Hello,

We sell drone kits by catalogue to schools, college labs and flying clubs, and we need a bare frame for an FPV racing quadcopter. The customer adds the motors, propellers, electronics, cameras and battery. Expect 300 a year.

Clubs will race it outdoors, over damp grass. Schools only build it, wire it and run it at the bench. They may have a cheaper issue, as long as every hole and fit stays the same. That bench issue should cost us under 60 dollars to make.

It takes 6-inch propellers (152.4 mm) on motors with M3 holes on 16 to 19 mm circles, each pulling up to 12 N. The bare frame should weigh no more than 140 g and lie in our 250 mm square case. Racers hit gates, so the racing issue should stand a 50 N knock at a motor. A broken arm must be replaceable alone. The arm ends and the nose need soft protection.

It must carry:
- a 250 g battery on a 20 mm strap;
- a 120 g action camera, looking up at 30 degrees, on a 15 mm strap;
- a flight camera on a 28 mm wide mount with M2 side screws, tilting from 15 to 45 degrees. Its body is 19 mm tall and reaches 7 mm behind the screws; its 14 mm lens reaches 19 mm ahead;
- two 36 mm square boards with M3 holes at 30.5 mm. The flight controller, with its parts, is 7 mm tall;
- an SMA video socket (8 mm hexagon, 11 mm tail) and two 3 mm receiver antenna tubes.

We have routers, lathes, mills, a laser, a press brake, a small moulding press and printers that run rigid plastics only. Suppliers nearby do anodising, casting, springs, sheet of most kinds and fasteners.

Regards

The designer's answer:

**Where the motors go**

The propellers set the size. I put the motors on a true X with a 265 mm diagonal, which is 187.4 mm from motor to motor along each side. That leaves 187.4 - 152.4 = 35 mm between propeller tips. What really decides it is the body: in plan, the propeller circles pass the corners of the decks with about 3 mm to spare. A 250 mm diagonal would bring them over the nose of the decks. With soft guards on the arm ends the frame measures about 220 mm square, so it lies in the 250 mm case.

**One body or four arms**

A one-piece lower plate with four arms would be lightest in screws, but one broken arm would scrap it. I use four separate arms, clamped between a small plate below and the lower deck above. Each root ends in a 90 degree point. The four points butt together with 0.06 mm between faces, so an arm can't swing on its screws. Two M3 screws per arm come up through the 8 mm sandwich into lock nuts.

The arm is 4 mm thick and 12 mm wide, and 15 mm wide for its first 62 mm. The outer screw sits 3.9 mm off the centreline, so a 12 mm root would leave only 0.5 mm beside its hole. The extra width is all on one side. Every second arm is turned over, and one shape serves all four places.

The worst section is at the outer screw, 103.9 mm from the motor. Its width less the hole is 11.8 mm, so its modulus is 11.8 x 4² / 6 = 31.5 mm³. Full thrust gives 12 x 103.9 / 31.5 = 40 MPa, and a 50 N knock gives 165 MPa. The hole's edge about doubles both, to 80 and 330 MPa.

**Two issues, one set of outlines**

Those two stresses settle the sheet. Carbon-epoxy, at about 600 MPa and 50 GPa, bears the knock 1.8 times over, and the arm's end rises just over 1 mm at full thrust. Phenolic laminate, at about 100 MPa, bears the thrust narrowly but is likely to break in the knock. With about a seventh of the stiffness, its arm end rises some 8 mm.

Phenolic sheet costs far less, though, and the bench issue has a price to meet. So the plates are sized for carbon-epoxy, and the parts list, which is for the bench issue, calls for phenolic laminate. A frame that is to fly is cut from carbon-epoxy to the same outlines. A phenolic arm would fit that frame too and could break in flight, so the phenolic sheet keeps its natural brown, plainly different from black carbon-epoxy. Aluminium arms would be tough, but four arms hold about 33 cm³. At 2.7 g/cm³ that adds roughly 40 g to a 123 g frame and breaks the 140 g limit.

All six plate shapes are routed. A laser would char the resin on edges that locate other pieces. Routing leaves round inside corners, so corners that take a square edge get small reliefs.

**A 15 mm bay**

Stacking the two boards would shorten the frame. But the arm screws stand 14 - 8 = 6 mm above the lower deck, so two 7 mm boards would need over 20 mm, and the battery would rise with them. I set the boards one behind the other, 50 mm apart, between decks about 155 mm long. On 7 mm spacers the flight controller clears the screw tips by 1 mm and has 8 mm above for its own 7 mm. The battery strap crosses under the top deck there, in the 1 mm that is left.

Eight aluminium standoffs, 5 mm across and 15 mm long, hold the decks apart. They are turned, tapped M3 at both ends and anodised against the damp. Cup washers spread the screw load at the nose and tail, where the decks narrow to lugs.

The screws and lock nuts are A2-70 stainless steel in both issues, as black steel would rust first on damp grass. The arm screws are tightened most, to 0.8 N m. Even at a low friction factor of 0.15 that pulls 0.8 / (0.15 x 0.003) = 1780 N, or about 350 MPa on the thread's 5.03 mm², and the steel yields at 450 MPa. The deck screws take 0.6 N m, and the four at the nose 0.3 N m, as they clamp soft pieces. The lock nuts are run on slowly by hand, because stainless can seize in stainless.

**Two cameras in one cage**

A moulded cradle for the action camera would need another tool, and the price speaks against that at 300 a year. I make it from flat plate: two cheeks, 28 mm apart, with a ramp between them at 30 degrees and a cross standoff at the top. The flight camera pivots between the same cheeks. The ramp lies 2 mm below the cheeks' upper edges, so a camera wider than the cage rests on those edges.

At 45 degrees the lens passes the cross standoff with 0.4 mm to spare. The camera's rear corners swing on an 11.8 mm radius, and the lower deck is 12.35 mm below the pivot. The top deck's nose is open, so the lens looks out between two prongs.

No screw holds the cage to the decks. Each cheek stands on the lower deck between a shoulder under the top deck and a hook under the lower one. Both are 0.04 mm proud, and the deck screws draw them tight.

**Soft pieces**

Guards, nose bumper, prong caps and antenna mounts are TPU. Printing would suit this volume, but the customer's printers run rigid plastics only, so I mould them. One receiver antenna mount, turned over, serves both sides, which keeps it to five tools. I estimate that moulding adds about 30 dollars a frame over printing, still to be confirmed. If the shop buys a printer for soft filament, the tools can go.

The guards stretch over the motor pads, and the motor screws then clamp them too. The antenna mounts stretch over the tail standoffs. Their stacked sleeves are 15.3 mm high in the 15 mm bay, so the decks squeeze them still.

The top deck's two prongs would meet a gate bare, so each wears a cap, clamped under its cup washer. The prongs end round about their screws, and one cap shape fits both. Its lip is 1.8 mm thick and lies only ahead of the screw. That keeps the cap 2 mm from the lens and about 3 mm from the propeller circles.

Motor wires run along the arms into the open sides of the bay. The video lead passes under the top deck to the socket at the tail, and two slots in that deck take a cable tie.

**Building and opening it**

1. Lay the arms on the clamp plate and the lower deck on the arms. Fit eight screws and lock nuts.
2. Screw six standoffs to the lower deck, with the bumper at the nose.
3. Join the cage aside, lower it through the top deck and slide it back under the deck's edge.
4. Set this group down 2.7 mm behind its place and push it forward until the cheeks' tabs butt.
5. Slide in the tail standoffs with their antenna mounts and fit their two lower screws. Then set the caps on the prongs, fit the eight upper screws, and last the guards.

Opening the bay means taking out ten screws. The inner arm nuts lie under the flight controller, so changing an arm usually means opening it.

**Check against the brief**

- Case, 250 mm: met, about 220 mm.
- Mass, 140 g: met by calculation, at about 123 g in phenolic sheet. The plates hold 57 cm³, and carbon-epoxy, at about 1.6 g/cm³ against 1.4, adds 57 x 0.2 = 11 g, which makes 134 g. Weigh the first frames of both issues, as that leaves only 6 g.
- Propellers and motors: met, with 35 mm between tips and slots for 16 to 19 mm circles.
- Thrust of 12 N: met for the arms' strength in carbon-epoxy, at 80 of 600 MPa; not shown for repeated runs in phenolic, whose fatigue strength must be checked; the hub's plates are to be tested. The 8 mm rise in phenolic stays open even at the bench: it leans the propellers inward some 7 degrees, and their clearance from the decks must be worked out.
- Knock of 50 N: met for the arms in carbon-epoxy by calculation, at 330 of 600 MPa; the hub's plates are to be tested; missed in phenolic, of which the brief doesn't ask it.
- Arm replaceable alone: met, though the bay has to come open.
- Soft protection: met at the arm ends and at the noses of both decks, where bumper and caps stand about 2 mm ahead of the plates. The prongs' flanks and the motors' own sides stay bare.
- Battery and action camera: their straps and the 30 degree angle are met; the hold in a crash is to be tested.
- Flight camera, 15 to 45 degrees: met against the frame's own pieces, with 0.4 mm at the tight end. At 15 degrees its rear corner leaves the action camera's strap only 0.7 mm, so the two together are to be tested; a thicker strap needs the ramp, its strap slots and the cheeks' upper edges raised together. The nose standoffs and the prongs' caps show at the sides of a wide picture.
- Boards, video socket and antenna tubes: met, except that the battery strap has only 1 mm above the flight controller; to be tested. The buyer must tell us its thickness; over 1 mm, the bay must grow.
- Damp grass: to be tested. The screws and lock nuts are stainless, but where the anodising wears off they can set the standoffs' threads corroding, as can carbon-epoxy the standoffs' ends. If they do, those contacts must be sealed.
- Volume of 300 a year: met with routed plates and five small tools, as ten plates and ten mouldings a frame make 3000 of each a year.
- Cost of 60 dollars: not shown; sheet, work, moulds and bought parts must be priced before release. Phenolic sheet, one arm shape and the flat cradle serve it; the five moulds and the stainless screws work against it.

Some thin places stay open, and their strength in a crash must be worked out. Each deck's nose hangs on two rails, under 4 mm wide at the narrowest. The cheeks have a 1.7 mm web above the ramp's slot, and the lower deck has 1.15 mm outside the rear board's holes. If cheek and standoff both fall 0.04 mm the wrong way, the shoulder loses its nip and the cage can rattle. Its nip must grow, or those two tolerances shrink, before release.

design.py (build123d, millimetres) builds the pieces and their assembly, and ends with product, the parts list, where each made piece names the folder of its shop programs. Its other words: bodies: what moves as one, the first standing still; joins: how the copies of a body hold; joints: a tree, each at 0 in the pose drawn; order: each copy with the way it comes from, and how far; carries: the load of its use; yearly: how many are made in a year; spec: the ratings, loads, sizes and flows of such a product; tolerances: datums, sizes and fits that matter, by piece.

FILE: design.py
import math

from build123d import *

# Frame: x to the nose, y to its left. It stands on the heads of the arm screws.
DIAGONAL = 265
ARM_ANGLE = 45
BAY = 15
ARM_T, PLATE_T = 4, 2
ARM_CHAMFER, PLATE_CHAMFER = 0.5, 0.4
M3, M3_PITCH, M3_CLEAR, M3_CORE, M2_CLEAR = 3, 0.5, 3.2, 2.5, 2.2
HEAD_D, HEAD_H = 5.7, 1.65  # ISO 7380 M3
Z_CLAMP = HEAD_H
Z_ARM = Z_CLAMP + PLATE_T
Z_LOWER = Z_ARM + ARM_T
Z_BAY = Z_LOWER + PLATE_T
Z_TOP = Z_BAY + BAY
Z_ROOF = Z_TOP + PLATE_T
PLAY = 0.1  # of a tab in its slot; sheet is picked within 0.1
NIP = 0.04  # a face that the screws draw tight stands proud so far
RELIEF_R, FINE_RELIEF_R, RELIEF_IN = 0.85, 0.65, 0.68  # dog-bones in corners that take a square edge, and their inset in radii

# Screw places, in the left half
ARM_SCREWS = [(5, 7), (17.5, 23)]
NOSE_POST, MID_POST, TAIL_POST = (76, 10.5), (29, 14.5), (-72, 10.5)
BOARD_PITCH, BOARD_SIZE, REAR_BOARD_X = 30.5, 36, -50  # standard flight controller: 36 x 36, M3 holes 30.5 x 30.5

# Arm: x along it from the centre of the frame; the pad is measured from the motor. Outlines are corners (x, y, radius).
MOTOR_X = DIAGONAL / 2
ARM_HALF, ROOT_HALF = 6, 9
ROOT_END, ROOT_TAPER = 62, 3
ROOT_GAP = 0.03  # the four points butt together
PAD_NECK, PAD_SHOULDER, PAD_WAIST, PAD_CORNER, PAD_TIP = -16, (-8.8, 13.8), (0.5, 8.9), (7.5, 12), 19
MOTOR_CIRCLES, SHAFT_RELIEF = (16, 19), 7  # standard 16 x 16 and 16 x 19 M3 motor bases

# Clamp plate
CLAMP_REACH, CLAMP_END_R, CLAMP_FORE_R, CLAMP_SIDE_R = 34, 3, 8, 5

# Decks: the left half of each outline, from nose to tail
NOTCH_HALF, NOTCH_X = 7, -60
NOSE = [(72, 0, 7), (82, 11.5, 3.8), (69, 18.4, 6), (62, 20.5, 20)]
FORK = [(58, 12, 2), (65.5, 12, 3), (76.8, 5.5, 3.5)]  # the top deck's nose is open, and the lens looks out between its prongs
TAIL = [(-81.4, NOTCH_HALF, 3.5), (NOTCH_X, NOTCH_HALF, 6.5)]
LOWER_SIDE = [(49.5, 20.5, 3), (47, 19.5, 3), (42.5, 19.5, 2), (40, 21.2, 2), (37.5, 19.5, 2), (28.5, 19.5, 3), (17.7, 30.4, 3),
              (7, 21.5, 12), (-7, 21.5, 12), (-17.7, 30.4, 3), (-30, 18, 3), (-68.5, 18, 3)]
TOP_SIDE = [(29, 20.5, 5), (24, 17.5, 5), (18, 17.5, 5), (13, 20.5, 5), (-13, 20.5, 5), (-18, 17.5, 5), (-23, 17.5, 5), (-27, 19, 5), (-67.5, 19, 3)]
VENT_D, VENT_PITCH = 5, 8
VENT_ROW = VENT_PITCH * math.sin(math.radians(60))
REAR_VENTS = [(-6, 0), (-5, 0), (-4, 0), (-3, 0), (-2, 0), (-5.5, 1), (-4.5, 1), (-3.5, 1), (-2.5, 1)]  # pitches, rows
LOWER_VENTS = [(3, 0), (4, 0), (5, 0), (4.5, 1)]
TOP_VENTS = [(2, 0), (3, 0), (4, 0), (2.5, 1), (3.5, 1)]
STRAP_W, BATTERY_SLOT, BATTERY_SLOT_Y = 2, 22, 17.3  # takes a standard 20 mm battery strap
REAR_SLOT, LOWER_SLOT_Y, TOP_SLOT_Y = 17, 13, 16
TIE_SLOT, TIE_SLOT_AT = (4, 1.7), (-56, 2.5)
LATTICE = [(3, 1.5, 1.5), (10.5, 1.5, 1.5), (16, 14, 1.5), (6.5, 14, 2), (3, 7, 4)]
WINDOW_REAR, WINDOW_FRONT = 53.5, 64.5  # in the lower deck
CAMERA_ROOM = (40.5, 12)  # rear corner of the top deck's opening, for the camera's back at full tilt

# Camera cage: cheek sizes are x and z of the frame. Each cheek stands on the lower deck between two hold-downs:
# a shoulder under the top deck at its rear, and a hook under the lower deck at its front.
CAMERA_W = 28  # standard 28 mm mount on two M2 side screws: a 19 mm FPV camera in its adaptor, tilting 15 to 45 degrees
CAMERA_PIVOT = (53, 22)  # the camera's corners swing on R11.8 about it
CHEEK_Y = (CAMERA_W + PLATE_T) / 2
CHEEK_ROOM = 0.25  # outside each cheek in both decks, for the ramp's nip and a thick sheet; the slots' inner faces locate the cage
RAMP_ANGLE = 30
APEX, APEX_R = (59, 42), 3.5
CHEEK_HEEL, CHEEK_BACK, CHEEK_TOE, BROW_ANGLE = 33, 39, 73, 53
CHEEK_FRONT = [(61.5, 14, 8), (58, 24, 3)]
CHEEK_SLIT = (54, 62.5, 1.9)  # from, to, height over the top deck
KEEL_FROM, CHEEK_KEEL, CHIN_Z = 57.5, (64, 2.3, 2), 5.5
CHEEK_WINDOW = [(53.1, 31, 0.9), (67.5, 31, 1.2), (64, 37.2, 3)]
CAMERA_STRAP, CAMERA_STRAP_AT = 17, (17.5, -3.1)  # slot for a 15 mm strap, from the ramp's lower rear edge
SHOULDER, HOOK = 3.2, 2  # reach under the top deck and under the lower deck
HOOK_GAP, HOOK_SLIDE = 0.9, 2.7  # fitted, and drawn back to pass the window: both clear its round corner
HEEL_GAP = 0.2  # of heel and toe over the top deck; they bear in a crash
CHEEK_KNEE = 19  # below it the back slopes in, to pass through the top deck
CHEEK_TAB = (45, 48)  # from, to; it butts forward in its slot, and the top deck's edge keeps it there
TOP_WINDOW_REAR = CHEEK_BACK + SHOULDER
RAMP_L, RAMP_DROP, RAMP_GAP = 26, 2, 3
RAMP_TAB = (7, 19)  # from, to
RAMP_SIDE_WINDOW = [(3, 2.5, 0.9), (21, 11.5, 0.9), (3, 11.5, 0.9)]
RAMP_CHEVRON = [(5.5, 0, 0.9), (26, 10.3, 0.9), (15.5, 0, 1.5)]
RAMP_NOTCH = (19, 6)

# Turned pieces
POST_D, POST_CHAMFER = 5, 0.3
THREAD_DEPTH, DRILL_DEPTH = 7, 9
CUP_D, CUP_H, CUP_FLOOR, CUP_BORE, CUP_CHAMFER = 7.5, 2.5, 1, HEAD_D + 0.2, 0.4

# Soft fittings, drawn at their free size
WALL, ROOM = 2, 0.3
STRETCH = 0.15  # a side, of a skirt or bore over what it grips
SQUEEZE = 0.3  # of the stacked sleeves between the decks
GUARD_TOP, GUARD_SKIRT_FROM, SKIRT_END_LEAN = 0.8, -6.5, 0.8
LIP_LAND = 0.3  # a lip hooks under the arm's chamfer
GUARD_TOE, TOE_DROP = (11, 15), 1.3  # the skirt sinks from, to, into a skid at the tip
GUARD = [(23, 0, 3), (8, 14, 2), (0.3, 10.5, 13), (GUARD_SKIRT_FROM, 14, 0), (-13.5, 6.5, 4), (-9, 0, 4)]
BUMPER_FLOOR, BUMPER_LIP, BUMPER_HOLE = 1.6, 1.8, 3.4
BUMPER_EDGE = [(68.5, 19.8, 1), (85, 19.8, 0)]
PRONG_END_R, PRONG_LIP_FROM = 4.1, 1  # the cap takes either prong's round end; its lip lies ahead of the screw, clear of lens and propellers
SLEEVE_D, SLEEVE_H = 8.5, BAY / 2
SLEEVE_BORE = POST_D - 2 * STRETCH
SLEEVE_FRONT = REAR_BOARD_X - BOARD_SIZE / 2 - ROOM  # nothing in the bay reaches past it to the rear board
SHROUD_MOUTH, SHROUD_TILT, SHROUD_D, SHROUD_L = (-82, 29), 45, 19, 13
SHROUD_DEPTH, SMA_HOLE, SMA_HEX = 2.5, 6.5, 8  # standard SMA bulkhead socket, 1/4-36 with an 8 mm hexagon; a tail of 11 ends behind the rear board
SMA_HEX_L, TAIL_ROOM = 3, 12  # behind the hexagon the shroud is hollow, for the tail and its lead
EAR_END, EAR_INNER, EAR_OUTER, EAR_R = -85, 16, 21, 3.5
EAR_ROOT = [(-73, EAR_OUTER, 6), (-69.5, 12, 0), (-74.5, 9.5, 0), (-77, EAR_INNER, 2)]
TUBE_X = -81
TUBE_LEAD_IN = 1.2
TUBE_LEAN = 10  # the tube runs out level, under the propeller, and leans forward so far to pass the motor
ANTENNA_TUBE = 3  # standard receiver antenna tube

# Bought screws
ARM_SCREW_L, DECK_SCREW_L, BUMPER_SCREW_L = 14, 8, 10  # an arm screw stands four pitches past its lock nut
NUT_AF, NUT_HEX_H, NUT_H, NUT_COLLAR = 5.5, 2.4, 4, 5.2  # ISO 10511 M3
SOCKET_AF, SOCKET_DEPTH = 2, 1.1


def both_sides(points):
    return [(x, side * y) for x, y in points for side in ((1, -1) if y else (1,))]


def four_ways(points):
    return both_sides([(way * x, y) for x, y in points for way in (1, -1)])


def turned(point, angle):
    place = Vector(*point).rotate(Axis.Z, angle)
    return place.X, place.Y


def mirrored(half):
    """A whole outline from its left half."""
    return half + [(x, -y, r) for x, y, r in reversed(half) if y]


def profile(corners):
    """A closed outline through corners (x, y, radius)."""
    with BuildSketch(mode=Mode.PRIVATE) as sketch:
        points = [(x, y) for x, y, _ in corners]
        clockwise = sum(a[0] * b[1] - b[0] * a[1] for a, b in zip(points, points[1:] + points[:1])) < 0
        Polygon(*(points[::-1] if clockwise else points), align=None)
        for x, y, radius in corners:
            if radius:
                fillet(sketch.vertices().sort_by_distance((x, y, 0))[0], radius)
    return sketch.sketch


def reliefs(corners, radius=RELIEF_R):
    """Dog-bones at inside corners (x, y, way in x, way in y); the ways point into the opening."""
    with BuildSketch(mode=Mode.PRIVATE) as sketch:
        with Locations([(x + dx * RELIEF_IN * radius, y + dy * RELIEF_IN * radius) for x, y, dx, dy in corners]):
            Circle(radius)
    return sketch.sketch


def mortise(length, width):
    """A slot for a square-edged tab, about its centre."""
    with BuildSketch(mode=Mode.PRIVATE) as sketch:
        Rectangle(length, width)
        add(reliefs([(a * length / 2, b * width / 2, -a, -b) for a in (1, -1) for b in (1, -1)], FINE_RELIEF_R))
    return sketch.sketch


def rim(part, end):
    """The outer edges of a plate's lower (0) or upper (-1) face."""
    return part.faces().sort_by(Axis.Z)[end].outer_wire().edges()


def vents(field):
    return both_sides([(i * VENT_PITCH, row * VENT_ROW) for i, row in REAR_VENTS + field])


HEADINGS = [ARM_ANGLE + 90 * k for k in range(4)]
END_POSTS = both_sides([NOSE_POST, TAIL_POST])
MID_POSTS = four_ways([MID_POST])
BOARD_CORNER = (BOARD_PITCH / 2, BOARD_PITCH / 2)
MAIN_BOARD = four_ways([BOARD_CORNER])
REAR_BOARD = [(x + REAR_BOARD_X, y) for x, y in MAIN_BOARD]
PAD = [(PAD_TIP, 0, 1.5), (*PAD_CORNER, 1), (*PAD_WAIST, 14), (*PAD_SHOULDER, 1), (PAD_NECK, ARM_HALF, 8)]
RAMP_START = Vector(*APEX) + Vector(-RAMP_L - RAMP_GAP, APEX_R - RAMP_DROP - PLATE_T).rotate(Axis.Z, RAMP_ANGLE)
WINDOW_HALF = CHEEK_Y + PLATE_T / 2 + CHEEK_ROOM
Z_SPLIT = Z_BAY + SLEEVE_H
MOUTH = Plane((SHROUD_MOUTH[0], 0, SHROUD_MOUTH[1]), x_dir=(0, 1, 0), z_dir=Vector(-1, 0, 0).rotate(Axis.Y, SHROUD_TILT))
SMA_SEAT = MOUTH.offset(-SHROUD_DEPTH - WALL)
TUBE_SEAT = Plane((TUBE_X, (EAR_INNER + EAR_OUTER) / 2, Z_BAY + SLEEVE_H / 2), x_dir=(0, 0, 1), z_dir=Vector(0, 1, 0).rotate(Axis.Z, -TUBE_LEAN))


def motor_holes():
    """Shaft relief and four screw slots, about the motor's axis."""
    inner, outer = MOTOR_CIRCLES
    with BuildSketch(mode=Mode.PRIVATE) as sketch:
        Circle(SHAFT_RELIEF / 2)
        with PolarLocations((inner + outer) / 4, 4, start_angle=45):
            SlotCenterToCenter((outer - inner) / 2, M3_CLEAR)
    return sketch.sketch


def arm_outline():
    point = ROOT_GAP * math.sqrt(2)
    left = [(MOTOR_X + x, y, r) for x, y, r in PAD]
    right = [(x, -y, r) for x, y, r in reversed(left[1:])]
    root = [(ROOT_END + ROOT_TAPER, ARM_HALF, 2), (ROOT_END, ROOT_HALF, 2), (ROOT_HALF + point, ROOT_HALF, 2), (point, 0, 1), (ARM_HALF + point, -ARM_HALF, 2)]
    return profile(left + root + right)


def make_arm():
    with BuildPart() as arm:
        extrude(arm_outline(), ARM_T)
        chamfer(rim(arm, 0) + rim(arm, -1), ARM_CHAMFER)
        with BuildSketch():
            with Locations((MOTOR_X, 0)):
                add(motor_holes())
            with Locations([turned(hole, -ARM_ANGLE) for hole in ARM_SCREWS + [BOARD_CORNER]]):
                Circle(M3_CLEAR / 2)
        extrude(amount=ARM_T, mode=Mode.SUBTRACT)
    return arm.part


def make_clamp_plate():
    lobe = [(*turned((CLAMP_REACH, y), ARM_ANGLE), CLAMP_END_R) for y in (-ARM_HALF, ROOT_HALF)]
    quarter = [(ARM_HALF * math.sqrt(2), 0, CLAMP_FORE_R), *lobe]
    half = [*quarter, (0, ROOT_HALF * math.sqrt(2), CLAMP_SIDE_R), *[(-x, y, r) for x, y, r in reversed(quarter)]]
    with BuildPart() as plate:
        extrude(profile(mirrored(half)), PLATE_T)
        chamfer(rim(plate, 0), PLATE_CHAMFER)
        with Locations(four_ways(ARM_SCREWS) + MAIN_BOARD):
            Hole(M3_CLEAR / 2)
    return plate.part


def make_lower_deck():
    tab_from, tab_to = CHEEK_TAB
    slot_from, slot_w = tab_from - HOOK_SLIDE, PLAY / 2 + PLATE_T + CHEEK_ROOM
    slot_y = WINDOW_HALF - slot_w / 2
    with BuildPart() as deck:
        extrude(profile(mirrored(NOSE + LOWER_SIDE + TAIL)), PLATE_T)
        chamfer(rim(deck, 0) + rim(deck, -1), PLATE_CHAMFER)
        with BuildSketch():
            add(profile(mirrored([(WINDOW_FRONT, WINDOW_HALF, RELIEF_R), (WINDOW_REAR, WINDOW_HALF, RELIEF_R)])))
            with Locations(both_sides([(slot_from, slot_y)])):  # the cheeks' tabs slide forward in these
                Circle(slot_w / 2)
                Rectangle(tab_to - slot_from, slot_w, align=(Align.MIN, Align.CENTER))
            with Locations(both_sides([(tab_to - RELIEF_R, slot_y)])):
                SlotCenterToCenter(slot_w, 2 * RELIEF_R, rotation=90)
            with Locations(both_sides([(REAR_BOARD_X, LOWER_SLOT_Y)])):
                SlotOverall(REAR_SLOT, STRAP_W)
        extrude(amount=PLATE_T, mode=Mode.SUBTRACT)
        with Locations(vents(LOWER_VENTS)):
            Hole(VENT_D / 2)
        with Locations(four_ways(ARM_SCREWS) + END_POSTS + MID_POSTS + MAIN_BOARD + REAR_BOARD):
            Hole(M3_CLEAR / 2)
    return deck.part


def top_deck_outline():
    return profile(mirrored(FORK + NOSE[1:] + TOP_SIDE + TAIL))


def make_top_deck():
    with BuildPart() as deck:
        extrude(top_deck_outline(), PLATE_T)
        chamfer(rim(deck, 0) + rim(deck, -1), PLATE_CHAMFER)
        with BuildSketch():
            add(profile(mirrored([(WINDOW_FRONT, WINDOW_HALF, RELIEF_R), (TOP_WINDOW_REAR, WINDOW_HALF, 0),
                                  (TOP_WINDOW_REAR, CAMERA_ROOM[1], 0.5), (*CAMERA_ROOM, 1)])))
            add(reliefs([(TOP_WINDOW_REAR, side * WINDOW_HALF, 1, -side) for side in (1, -1)]))
            for way in (1, -1):
                for side in (1, -1):
                    add(profile([(way * x, side * y, r) for x, y, r in LATTICE]))
            with Locations(both_sides([(0, BATTERY_SLOT_Y)])):
                SlotOverall(BATTERY_SLOT, STRAP_W)
            with Locations(both_sides([(REAR_BOARD_X, TOP_SLOT_Y)])):
                SlotOverall(REAR_SLOT, STRAP_W)
            with Locations(both_sides([TIE_SLOT_AT])):
                SlotOverall(*TIE_SLOT)
        extrude(amount=PLATE_T, mode=Mode.SUBTRACT)
        with Locations(vents(TOP_VENTS)):
            Hole(VENT_D / 2)
        with Locations(END_POSTS + MID_POSTS + REAR_BOARD):
            Hole(M3_CLEAR / 2)
    return deck.part


def make_camera_cheek():
    """In the frame's x and z. The two upper edges touch a circle about the cross standoff."""
    peak = Vector(*APEX) + Vector(0, APEX_R / math.cos(math.radians(BROW_ANGLE + RAMP_ANGLE) / 2)).rotate(Axis.Z, (RAMP_ANGLE - BROW_ANGLE) / 2)
    heel_z = peak.Y - (peak.X - CHEEK_HEEL) * math.tan(math.radians(RAMP_ANGLE))
    toe_z = peak.Y - (CHEEK_TOE - peak.X) * math.tan(math.radians(BROW_ANGLE))
    sole, shoulder_z, hook_z = Z_ROOF + HEEL_GAP, Z_TOP + NIP, Z_LOWER + NIP
    hook_from, hook_to = WINDOW_FRONT - HOOK_GAP, WINDOW_FRONT + HOOK
    slit_from, slit_to, slit_h = CHEEK_SLIT
    tab_from, tab_to = CHEEK_TAB
    with BuildPart() as cheek:
        with BuildSketch():
            add(profile([
                (CHEEK_HEEL, sole, 0.5), (TOP_WINDOW_REAR, sole, 0), (TOP_WINDOW_REAR, shoulder_z, 0), (CHEEK_BACK, shoulder_z, 0.5), (CHEEK_BACK, CHEEK_KNEE, 3),
                (tab_from, Z_BAY, 1), (tab_from, Z_LOWER, 0.5), (tab_to, Z_LOWER, 0.5), (tab_to, Z_BAY, 0),
                (KEEL_FROM, Z_BAY, FINE_RELIEF_R), (KEEL_FROM, Z_LOWER, 1), CHEEK_KEEL,
                (hook_to, CHIN_Z, 1), (hook_to, hook_z, 0.7), (hook_from, hook_z, FINE_RELIEF_R), (hook_from, Z_BAY, 2), *CHEEK_FRONT,
                (slit_from, Z_ROOF, 0.9), (slit_from, Z_ROOF + slit_h, 0.9), (slit_to, Z_ROOF + slit_h, 0.9), (slit_to, sole, 0.5),
                (CHEEK_TOE, sole, 0.5), (CHEEK_TOE, toe_z, 1), (peak.X, peak.Y, APEX_R), (CHEEK_HEEL, heel_z, 1)]))
            add(reliefs([(TOP_WINDOW_REAR, shoulder_z, -1, 1)], FINE_RELIEF_R), mode=Mode.SUBTRACT)
            with Locations((TOP_WINDOW_REAR - FINE_RELIEF_R, sole), (tab_to + FINE_RELIEF_R, Z_BAY)):  # these reliefs leave the butting faces whole
                Circle(FINE_RELIEF_R, mode=Mode.SUBTRACT)
            add(profile(CHEEK_WINDOW), mode=Mode.SUBTRACT)
            with Locations(Location(RAMP_START, RAMP_ANGLE)):
                with Locations((sum(RAMP_TAB) / 2, PLATE_T / 2)):
                    add(mortise(RAMP_TAB[1] - RAMP_TAB[0] + PLAY, PLATE_T + PLAY), mode=Mode.SUBTRACT)
                with Locations(CAMERA_STRAP_AT):
                    SlotOverall(CAMERA_STRAP, STRAP_W, mode=Mode.SUBTRACT)
        extrude(amount=PLATE_T)
        with Locations(APEX):
            Hole(M3_CLEAR / 2)
        with Locations(CAMERA_PIVOT):
            Hole(M2_CLEAR / 2)
    return cheek.part


def make_cradle_ramp():
    """The cross standoff's screws pinch it between the cheeks."""
    half, tab_end = CAMERA_W / 2 + NIP, CAMERA_W / 2 + PLATE_T
    tab_from, tab_to = RAMP_TAB
    with BuildPart() as ramp:
        with BuildSketch():
            add(profile(mirrored([(RAMP_NOTCH[0], 0, 1.5), (RAMP_L, RAMP_NOTCH[1], 1), (RAMP_L, half, 1), (tab_to, half, 0), (tab_to, tab_end, 0.5),
                                  (tab_from, tab_end, 0.5), (tab_from, half, 0), (0, half, 1)])))
            add(reliefs([(x, side * half, way, side) for x, way in ((tab_from, -1), (tab_to, 1)) for side in (1, -1)]), mode=Mode.SUBTRACT)
            add(profile(mirrored(RAMP_CHEVRON)), mode=Mode.SUBTRACT)
            for side in (1, -1):
                add(profile([(x, side * y, r) for x, y, r in RAMP_SIDE_WINDOW]), mode=Mode.SUBTRACT)
        extrude(amount=PLATE_T)
    return ramp.part


def post(length):
    """A round standoff along z, tapped M3 in both ends."""
    with BuildPart() as standoff:
        Cylinder(POST_D / 2, length, align=(Align.CENTER, Align.CENTER, Align.MIN))
        chamfer(standoff.edges().filter_by(GeomType.CIRCLE), POST_CHAMFER)
        with Locations(Plane.XY.offset(length), Plane((0, 0, 0), z_dir=(0, 0, -1))):
            Hole(M3_CORE / 2, DRILL_DEPTH)
            Hole(M3 / 2, THREAD_DEPTH)
    return standoff.part


def make_standoff():
    return post(BAY)


def make_cross_standoff():
    return post(CAMERA_W)


def make_cup_washer():
    with BuildPart() as washer:
        Cylinder(CUP_D / 2, CUP_H, align=(Align.CENTER, Align.CENTER, Align.MIN))
        chamfer(rim(washer, -1), CUP_CHAMFER)
        with Locations((0, 0, CUP_H)):
            CounterBoreHole(M3_CLEAR / 2, CUP_BORE / 2, CUP_H - CUP_FLOOR)
    return washer.part


def under_guard(reach):
    """All that lies below a guard's top sheet, skirt and skid, out to reach."""
    toe_from, toe_to = GUARD_TOE
    with BuildPart(mode=Mode.PRIVATE) as room:
        with BuildSketch(Plane.XZ):
            Polygon((-reach, -reach), (reach, -reach), (reach, -TOE_DROP), (toe_to, -TOE_DROP), (toe_from, -LIP_LAND),
                    (GUARD_SKIRT_FROM + SKIRT_END_LEAN, -LIP_LAND), (GUARD_SKIRT_FROM, ARM_T), (-reach, ARM_T), align=None)
        extrude(amount=reach, both=True)
    return room.part


def guard_pocket():
    with BuildSketch(mode=Mode.PRIVATE) as sketch:
        offset(profile(mirrored(PAD + [(2 * PAD_NECK, ARM_HALF, 0)])), -STRETCH, kind=Kind.INTERSECTION)
    return sketch.sketch


def make_arm_guard():
    """About the motor's axis, z = 0 at the arm's underside. The skirt stretches over the pad and pinches its waist."""
    with BuildPart() as guard:
        with BuildSketch(Plane.XY.offset(-TOE_DROP)):
            add(profile(mirrored(GUARD)))
        extrude(amount=TOE_DROP + ARM_T + GUARD_TOP)
        with BuildPart(mode=Mode.SUBTRACT) as pocket:
            extrude(guard_pocket(), ARM_T)
            chamfer(rim(pocket, 0), ARM_CHAMFER - STRETCH)
            extrude(pocket.faces().sort_by(Axis.Z)[0], TOE_DROP)
        add(under_guard(2 * PAD_TIP), mode=Mode.SUBTRACT)
        extrude(motor_holes(), ARM_T + GUARD_TOP, mode=Mode.SUBTRACT)
    return guard.part


def make_front_bumper():
    """In the frame's x and y, z = 0 at its underside."""
    nose = profile(mirrored(NOSE + [(WINDOW_REAR, NOSE[-1][1], 0)]))
    with BuildPart() as bumper:
        with BuildSketch():
            offset(nose, BUMPER_LIP)
            add(profile(mirrored(BUMPER_EDGE)), mode=Mode.INTERSECT)
        extrude(amount=BUMPER_FLOOR + PLATE_T)
        with BuildSketch(Plane.XY.offset(BUMPER_FLOOR)):
            add(nose)
        extrude(amount=PLATE_T, mode=Mode.SUBTRACT)
        with Locations(both_sides([NOSE_POST])):
            Hole(BUMPER_HOLE / 2)
    return bumper.part


def make_prong_cap():
    """About the nose standoff's axis, z = 0 at the top deck's underside. One shape serves both prongs."""
    outer = PRONG_END_R + BUMPER_LIP
    with BuildPart() as cap:
        with BuildSketch():
            Circle(outer)
            with Locations((PRONG_LIP_FROM, 0)):
                Rectangle(outer, 2 * outer, align=(Align.MIN, Align.CENTER), mode=Mode.INTERSECT)
        extrude(amount=PLATE_T + BUMPER_FLOOR)
        with BuildSketch(Plane.XY.offset(PLATE_T)):
            Circle(CUP_D / 2)
        extrude(amount=BUMPER_FLOOR)
        with BuildSketch():
            Circle(PRONG_END_R)
        extrude(amount=PLATE_T, mode=Mode.SUBTRACT)
        Hole(BUMPER_HOLE / 2)
    return cap.part


def video_mount_body():
    """In the frame's coordinates, without the sleeves' bores."""
    post_x, post_y = TAIL_POST
    tongue = NOTCH_HALF - ROOM
    with BuildPart() as mount:
        with BuildSketch(Plane.XY.offset(Z_SPLIT)):
            with Locations((post_x, 0)):
                SlotCenterToCenter(2 * post_y, SLEEVE_D, rotation=90)
        extrude(amount=SLEEVE_H + SQUEEZE)
        with BuildSketch(MOUTH):
            Circle(SHROUD_D / 2)
        extrude(amount=-SHROUD_L)
        split(bisect_by=Plane.XY.offset(Z_SPLIT))
        with Locations((SLEEVE_FRONT, 0, Z_TOP + SQUEEZE)):
            Box(BOARD_SIZE, BOARD_SIZE, BAY, align=(Align.MIN, Align.CENTER, Align.MAX), mode=Mode.SUBTRACT)
        with BuildSketch(Plane.XY.offset(Z_TOP + SQUEEZE)):  # the tongue lies in the top deck's notch, above the bay
            with Locations((NOTCH_X - NOTCH_HALF, 0)):
                Circle(tongue)
                Rectangle(SLEEVE_D, 2 * tongue, align=(Align.MAX, Align.CENTER))
        extrude(amount=PLATE_T - SQUEEZE)
        with BuildSketch(Plane.XY.offset(Z_TOP + SQUEEZE)):  # room for the top deck's tail and its washers
            with Locations(both_sides([(post_x + SHROUD_L / 2, post_y)])):
                SlotCenterToCenter(SHROUD_L, 2 * (post_y - tongue))
        extrude(amount=SHROUD_L, mode=Mode.SUBTRACT)
        with Locations(MOUTH):
            CounterBoreHole(SMA_HOLE / 2, SHROUD_D / 2 - WALL, SHROUD_DEPTH)
        with BuildSketch(SMA_SEAT):
            RegularPolygon(SMA_HEX / 2, 6, major_radius=False, rotation=30)
        extrude(amount=-SMA_HEX_L, mode=Mode.SUBTRACT)
        with BuildSketch(SMA_SEAT.offset(-SMA_HEX_L)):
            Circle(TAIL_ROOM / 2)
        extrude(amount=-2 * SHROUD_L, mode=Mode.SUBTRACT)
    return mount.part


def make_video_antenna_mount():
    with BuildPart() as mount:
        add(video_mount_body())
        with Locations(both_sides([TAIL_POST])):
            Hole(SLEEVE_BORE / 2)
    return mount.part


def tube_socket(beyond):
    """The antenna tube's hole, with its lead-in on the ear's outer face."""
    bore, mouth = ANTENNA_TUBE / 2 - STRETCH, (EAR_OUTER - EAR_INNER) / 2
    with BuildPart(mode=Mode.PRIVATE) as socket:
        with BuildSketch(Plane.XZ):
            Polygon((0, -2 * mouth), (bore, -2 * mouth), (bore, mouth - TUBE_LEAD_IN), (bore + 1.5 * TUBE_LEAD_IN, mouth + TUBE_LEAD_IN / 2),
                    (bore + 1.5 * TUBE_LEAD_IN, mouth + beyond), (0, mouth + beyond), align=None)
        revolve(axis=Axis.Z)
    return TUBE_SEAT * socket.part


def make_receiver_antenna_mount():
    """The left one, in the frame's coordinates; turned over, it is the right one."""
    with BuildPart() as mount:
        with BuildSketch(Plane.XY.offset(Z_BAY)):
            with Locations(TAIL_POST):
                Circle(SLEEVE_D / 2)
            add(profile([(EAR_END, EAR_INNER, 0), (EAR_END, EAR_OUTER, 0), *EAR_ROOT]))
        extrude(amount=SLEEVE_H)
        fillet(mount.edges().filter_by(Axis.Y).group_by(Axis.X)[0], EAR_R)
        split(bisect_by=Plane.YZ.offset(SLEEVE_FRONT), keep=Keep.BOTTOM)
        add(tube_socket(WALL), mode=Mode.SUBTRACT)
        with Locations(TAIL_POST):
            Hole(SLEEVE_BORE / 2)
    return mount.part


def button_screw(length):
    """ISO 7380 M3."""
    with BuildPart() as screw:
        with BuildSketch(Plane.XZ):
            with BuildLine():
                Polyline((1.3, HEAD_H), (0, HEAD_H), (0, -length), (1.15, -length), (M3 / 2, 0.35 - length), (M3 / 2, 0), (HEAD_D / 2, 0), (HEAD_D / 2, 0.25))
                RadiusArc((HEAD_D / 2, 0.25), (1.3, HEAD_H), -3.3)
            make_face()
        revolve(axis=Axis.Z)
        with BuildSketch(Plane.XY.offset(HEAD_H)):
            RegularPolygon(SOCKET_AF / 2, 6, major_radius=False)
        extrude(amount=-SOCKET_DEPTH, mode=Mode.SUBTRACT)
    return screw.part


def make_lock_nut():
    with BuildPart() as nut:
        with BuildSketch():
            RegularPolygon(NUT_AF / 2, 6, major_radius=False)
        extrude(amount=NUT_HEX_H)
        Cylinder(NUT_COLLAR / 2, NUT_H, align=(Align.CENTER, Align.CENTER, Align.MIN))
        fillet(rim(nut, -1), 0.6)
        Hole(M3 / 2)
    return nut.part


def up(point, z):
    return Location((*point, z))


def down(point, z):
    return Location((*point, z), (180, 0, 0))


if __name__ == "__main__":
    arm, guard, cheek, ear = make_arm(), make_arm_guard(), make_camera_cheek(), make_receiver_antenna_mount()
    standoff, washer, nut, cap = make_standoff(), make_cup_washer(), make_lock_nut(), make_prong_cap()
    arm_screw, deck_screw, bumper_screw = (button_screw(n) for n in (ARM_SCREW_L, DECK_SCREW_L, BUMPER_SCREW_L))
    faces = [up((0, 0), Z_ARM), down((0, 0), Z_LOWER)] * 2  # every second arm is turned over
    upright = Rot(90, 0, 0)
    Z_BUMPER, Z_CAP = Z_LOWER - BUMPER_FLOOR, Z_ROOF + BUMPER_FLOOR
    assembly = Compound(children=[
        up((0, 0), Z_CLAMP) * make_clamp_plate(),  # Clamp plate-1
        *[Rot(0, 0, a) * face * arm for a, face in zip(HEADINGS, faces)],  # Arm
        up((0, 0), Z_LOWER) * make_lower_deck(),  # Lower deck-1
        up((0, 0), Z_TOP) * make_top_deck(),  # Top deck-1
        *[Pos(0, side * CHEEK_Y + PLATE_T / 2, 0) * upright * cheek for side in (1, -1)],  # Camera cheek
        Location((RAMP_START.X, 0, RAMP_START.Y), (0, -RAMP_ANGLE, 0)) * make_cradle_ramp(),  # Cradle ramp-1
        Pos(APEX[0], CAMERA_W / 2, APEX[1]) * upright * make_cross_standoff(),  # Cross standoff-1
        *[up(p, Z_BAY) * standoff for p in END_POSTS + MID_POSTS],  # Standoff
        *[Rot(0, 0, a) * Pos(MOTOR_X, 0, Z_ARM) * guard for a in HEADINGS],  # Arm guard
        up((0, 0), Z_BUMPER) * make_front_bumper(),  # Front bumper-1
        *[up(p, Z_TOP) * cap for p in END_POSTS[:2]],  # Prong cap
        make_video_antenna_mount(),  # Video antenna mount-1
        ear,  # Left receiver antenna mount-1
        down((0, 0), Z_BAY + Z_SPLIT) * ear,  # Right receiver antenna mount-1
        *[down(p, Z_CLAMP) * arm_screw for p in four_ways(ARM_SCREWS)],  # Arm screw
        *[up(p, Z_BAY) * nut for p in four_ways(ARM_SCREWS)],  # Lock nut
        *[up(p, Z_CAP) * washer for p in END_POSTS[:2]],  # Cup washer
        *[up(p, Z_ROOF) * washer for p in END_POSTS[2:]],  # Cup washer
        *[down(p, Z_BUMPER) * washer for p in END_POSTS[:2]],  # Cup washer
        *[down(p, Z_LOWER) * washer for p in END_POSTS[2:]],  # Cup washer
        *[up(p, Z_ROOF + CUP_FLOOR) * deck_screw for p in END_POSTS[2:]],  # Deck screw, thread lock
        *[up(p, Z_ROOF) * deck_screw for p in MID_POSTS],  # Deck screw, thread lock
        *[down(p, Z_LOWER - CUP_FLOOR) * deck_screw for p in END_POSTS[2:]],  # Deck screw, thread lock
        *[down(p, Z_LOWER) * deck_screw for p in MID_POSTS],  # Deck screw, thread lock
        *[Location((APEX[0], side * (CAMERA_W / 2 + PLATE_T), APEX[1]), (-90 * side, 0, 0)) * deck_screw for side in (1, -1)],  # Deck screw, thread lock
        *[down(p, Z_BUMPER - CUP_FLOOR) * bumper_screw for p in END_POSTS[:2]],  # Bumper screw, thread lock
        *[up(p, Z_CAP + CUP_FLOOR) * bumper_screw for p in END_POSTS[:2]],  # Bumper screw, thread lock
    ])


def copies(name, first, last):
    return [f"{name}-{k}" for k in range(first, last + 1)]


def tapped(length):
    return [{"male": False, "d": M3, "pitch": M3_PITCH, "from": [0, 0, z], "to": [0, 0, z + way * THREAD_DEPTH]} for z, way in ((0, 1), (length, -1))]


# The plates are sized for carbon-epoxy (50 GPa, 600 MPa), and a frame that flies is cut from that alone.
TRUE_LAMINATE = "3K carbon-epoxy laminate"
CARBON = {"material": "phenolic laminate", "finish": "#8a5630 plastic"}  # the bench issue's sheet; its natural brown tells it from carbon-epoxy
SOFT = {"material": "TPU", "finish": "#f58a0b plastic"}
ANODISED = {"material": "aluminium 6061-T6", "finish": "#e8901a anodised"}
DECK_SCREW, BUMPER_SCREW = "Deck screw, thread lock", "Bumper screw, thread lock"  # a dry nylon patch on the thread, which doesn't harm the soft fittings
THRUST = 12  # newtons, one motor at full power
CAGE_SHIFT = SHOULDER + PLAY
CHEEK_FOOT = ((CHEEK_TAB[1] + WINDOW_REAR) / 2, Z_BAY + PLATE_T)
CLOSE = 0.04  # plus or minus
ABOVE, BELOW = [0, 0, 1], [0, 0, -1]

product = {
    "name": "FPV racing quadcopter frame",
    "yearly": 300,
    "pieces": {
        "Arm": {"folder": "arm", **CARBON},
        "Clamp plate": {"folder": "clamp_plate", **CARBON},
        "Lower deck": {"folder": "lower_deck", **CARBON},
        "Top deck": {"folder": "top_deck", **CARBON},
        "Camera cheek": {"folder": "camera_cheek", **CARBON},
        "Cradle ramp": {"folder": "cradle_ramp", **CARBON},
        "Standoff": {"folder": "standoff", **ANODISED, "threads": tapped(BAY)},
        "Cross standoff": {"folder": "cross_standoff", **ANODISED, "threads": tapped(CAMERA_W)},
        "Cup washer": {"folder": "cup_washer", **ANODISED, "finish": "#d4af37 anodised"},
        "Arm guard": {"folder": "arm_guard", **SOFT},
        "Front bumper": {"folder": "front_bumper", **SOFT},
        "Prong cap": {"folder": "prong_cap", **SOFT},
        "Video antenna mount": {"folder": "video_antenna_mount", **SOFT},
        "Left receiver antenna mount": {"folder": "receiver_antenna_mount", **SOFT},
        "Right receiver antenna mount": {"folder": "receiver_antenna_mount", **SOFT},
        "Arm screw": {"bought": f"ISO7380 M3x{ARM_SCREW_L}", "finish": "stainless steel"},  # A2-70, as all the screws; 0.8 N m
        DECK_SCREW: {"bought": f"ISO7380 M3x{DECK_SCREW_L}", "finish": "stainless steel"},  # 0.6 N m
        BUMPER_SCREW: {"bought": f"ISO7380 M3x{BUMPER_SCREW_L}", "finish": "stainless steel"},  # 0.3 N m, as it clamps the soft bumper or a soft cap
        "Lock nut": {"bought": "ISO10511 M3", "finish": "stainless steel"},
    },
    "bodies": {"frame": ["Lower deck-1"]},
    "joins": [[f"Arm guard-{k}", f"Arm-{k}", "snap"] for k in range(1, 5)],  # they stretch on; in use the motor's screws clamp them too
    "joints": [],  # sold bare: motors, propellers, boards, cameras and battery are the owner's
    "order": [
        {"put": ["Clamp plate-1"]},
        *[{"put": [name], "from": ABOVE, "travel": 15} for name in copies("Arm", 1, 4)],
        {"put": ["Lower deck-1"], "from": ABOVE, "travel": 15},
        {"put": copies("Arm screw", 1, 8), "from": BELOW, "travel": 20},
        {"put": copies("Lock nut", 1, 8), "from": ABOVE, "travel": 15},
        {"put": copies("Standoff", 1, 2) + copies("Standoff", 5, 8), "from": ABOVE, "travel": 15},
        {"put": ["Front bumper-1"], "from": BELOW, "travel": 15},
        {"put": copies("Cup washer", 5, 6), "from": BELOW, "travel": 15},
        {"put": copies(DECK_SCREW, 9, 12) + copies(BUMPER_SCREW, 1, 2), "from": BELOW, "travel": 15},
        {"group": "cage", "steps": [
            {"put": ["Camera cheek-1"]},
            {"put": ["Cradle ramp-1"], "from": [0, -1, 0], "travel": 15},
            {"put": ["Cross standoff-1"], "from": [0, -1, 0], "travel": 15},
            {"put": [f"{DECK_SCREW}-13"], "from": [0, 1, 0], "travel": 15},
            {"put": ["Camera cheek-2"], "from": [0, -1, 0], "travel": 15},
            {"put": [f"{DECK_SCREW}-14"], "from": [0, -1, 0], "travel": 15}]},
        {"group": "top", "steps": [
            {"put": ["Top deck-1"]},
            {"put": ["@cage"], "path": [[CAGE_SHIFT, 0, 0], [0, 0, Z_ROOF - CHEEK_KNEE], [CHEEK_BACK - CHEEK_TAB[0], 0, CHEEK_KNEE - Z_BAY], [0, 0, 15]]}]},
        {"put": ["@top"], "path": [[-HOOK_SLIDE, 0, 0], [0, 0, 35]]},  # down, then forward until the tabs butt; it is held so while its screws are tightened
        {"group": "tail", "steps": [
            {"put": ["Video antenna mount-1"]},
            {"put": copies("Standoff", 3, 4), "from": BELOW, "travel": 20},
            {"put": ["Left receiver antenna mount-1", "Right receiver antenna mount-1"], "from": BELOW, "travel": 15}]},
        {"put": ["@tail"], "from": [-1, 0, 0], "travel": 25},
        {"put": copies("Cup washer", 7, 8), "from": BELOW, "travel": 15},
        {"put": copies(DECK_SCREW, 7, 8), "from": BELOW, "travel": 15},
        {"put": copies("Prong cap", 1, 2), "from": ABOVE, "travel": 15},
        {"put": copies("Cup washer", 1, 4), "from": ABOVE, "travel": 15},
        {"put": copies(DECK_SCREW, 1, 6) + copies(BUMPER_SCREW, 3, 4), "from": ABOVE, "travel": 15},
        *[{"put": [name], "from": ABOVE, "travel": 15} for name in copies("Arm guard", 1, 4)],
    ],
    "carries": [{"on": ["Top deck-1", "Camera cheek-1", "Camera cheek-2"], "newtons": 3.7}],  # a 250 g battery and a 120 g action camera
    "tolerances": {  # the sizes that clamp the camera cage
        "Camera cheek": {"datums": [[*CHEEK_FOOT, 0], [CHEEK_FOOT[0], Z_BAY, PLATE_T / 2], [CHEEK_TAB[1], Z_LOWER + PLATE_T / 2, PLATE_T / 2]],
                         "features": [{"at": [CHEEK_BACK + SHOULDER / 2, Z_TOP + NIP, PLATE_T / 2], "place": CLOSE},
                                      {"at": [WINDOW_FRONT + HOOK / 2, Z_LOWER + NIP, PLATE_T / 2], "place": CLOSE}]},
        "Cradle ramp": {"datums": [[1, 0, 0], [RAMP_TAB[0] / 2, -CAMERA_W / 2 - NIP, PLATE_T / 2]],
                        "features": [{"at": [RAMP_TAB[0] / 2, CAMERA_W / 2 + NIP, PLATE_T / 2], "place": CLOSE}]},
        **{name: {"datums": [[(M3 + POST_D) / 4, 0, 0]], "features": [{"at": [(M3 + POST_D) / 4, 0, length], "place": CLOSE}]}
           for name, length in (("Standoff", BAY), ("Cross standoff", CAMERA_W))},
    },
    "spec": {
        "grams": 123,
        "use": "vehicle, outdoor",
        "mates": [["Lower deck-1", f"holes {BOARD_PITCH}"], ["Arm-1", f"PCD {MOTOR_CIRCLES[0]}"]],
        "loads": [{"on": f"Arm-{k}", "newtons": THRUST, "way": ABOVE, "at": [*turned((MOTOR_X, 0), a), Z_LOWER]} for k, a in enumerate(HEADINGS, 1)],
    },
}
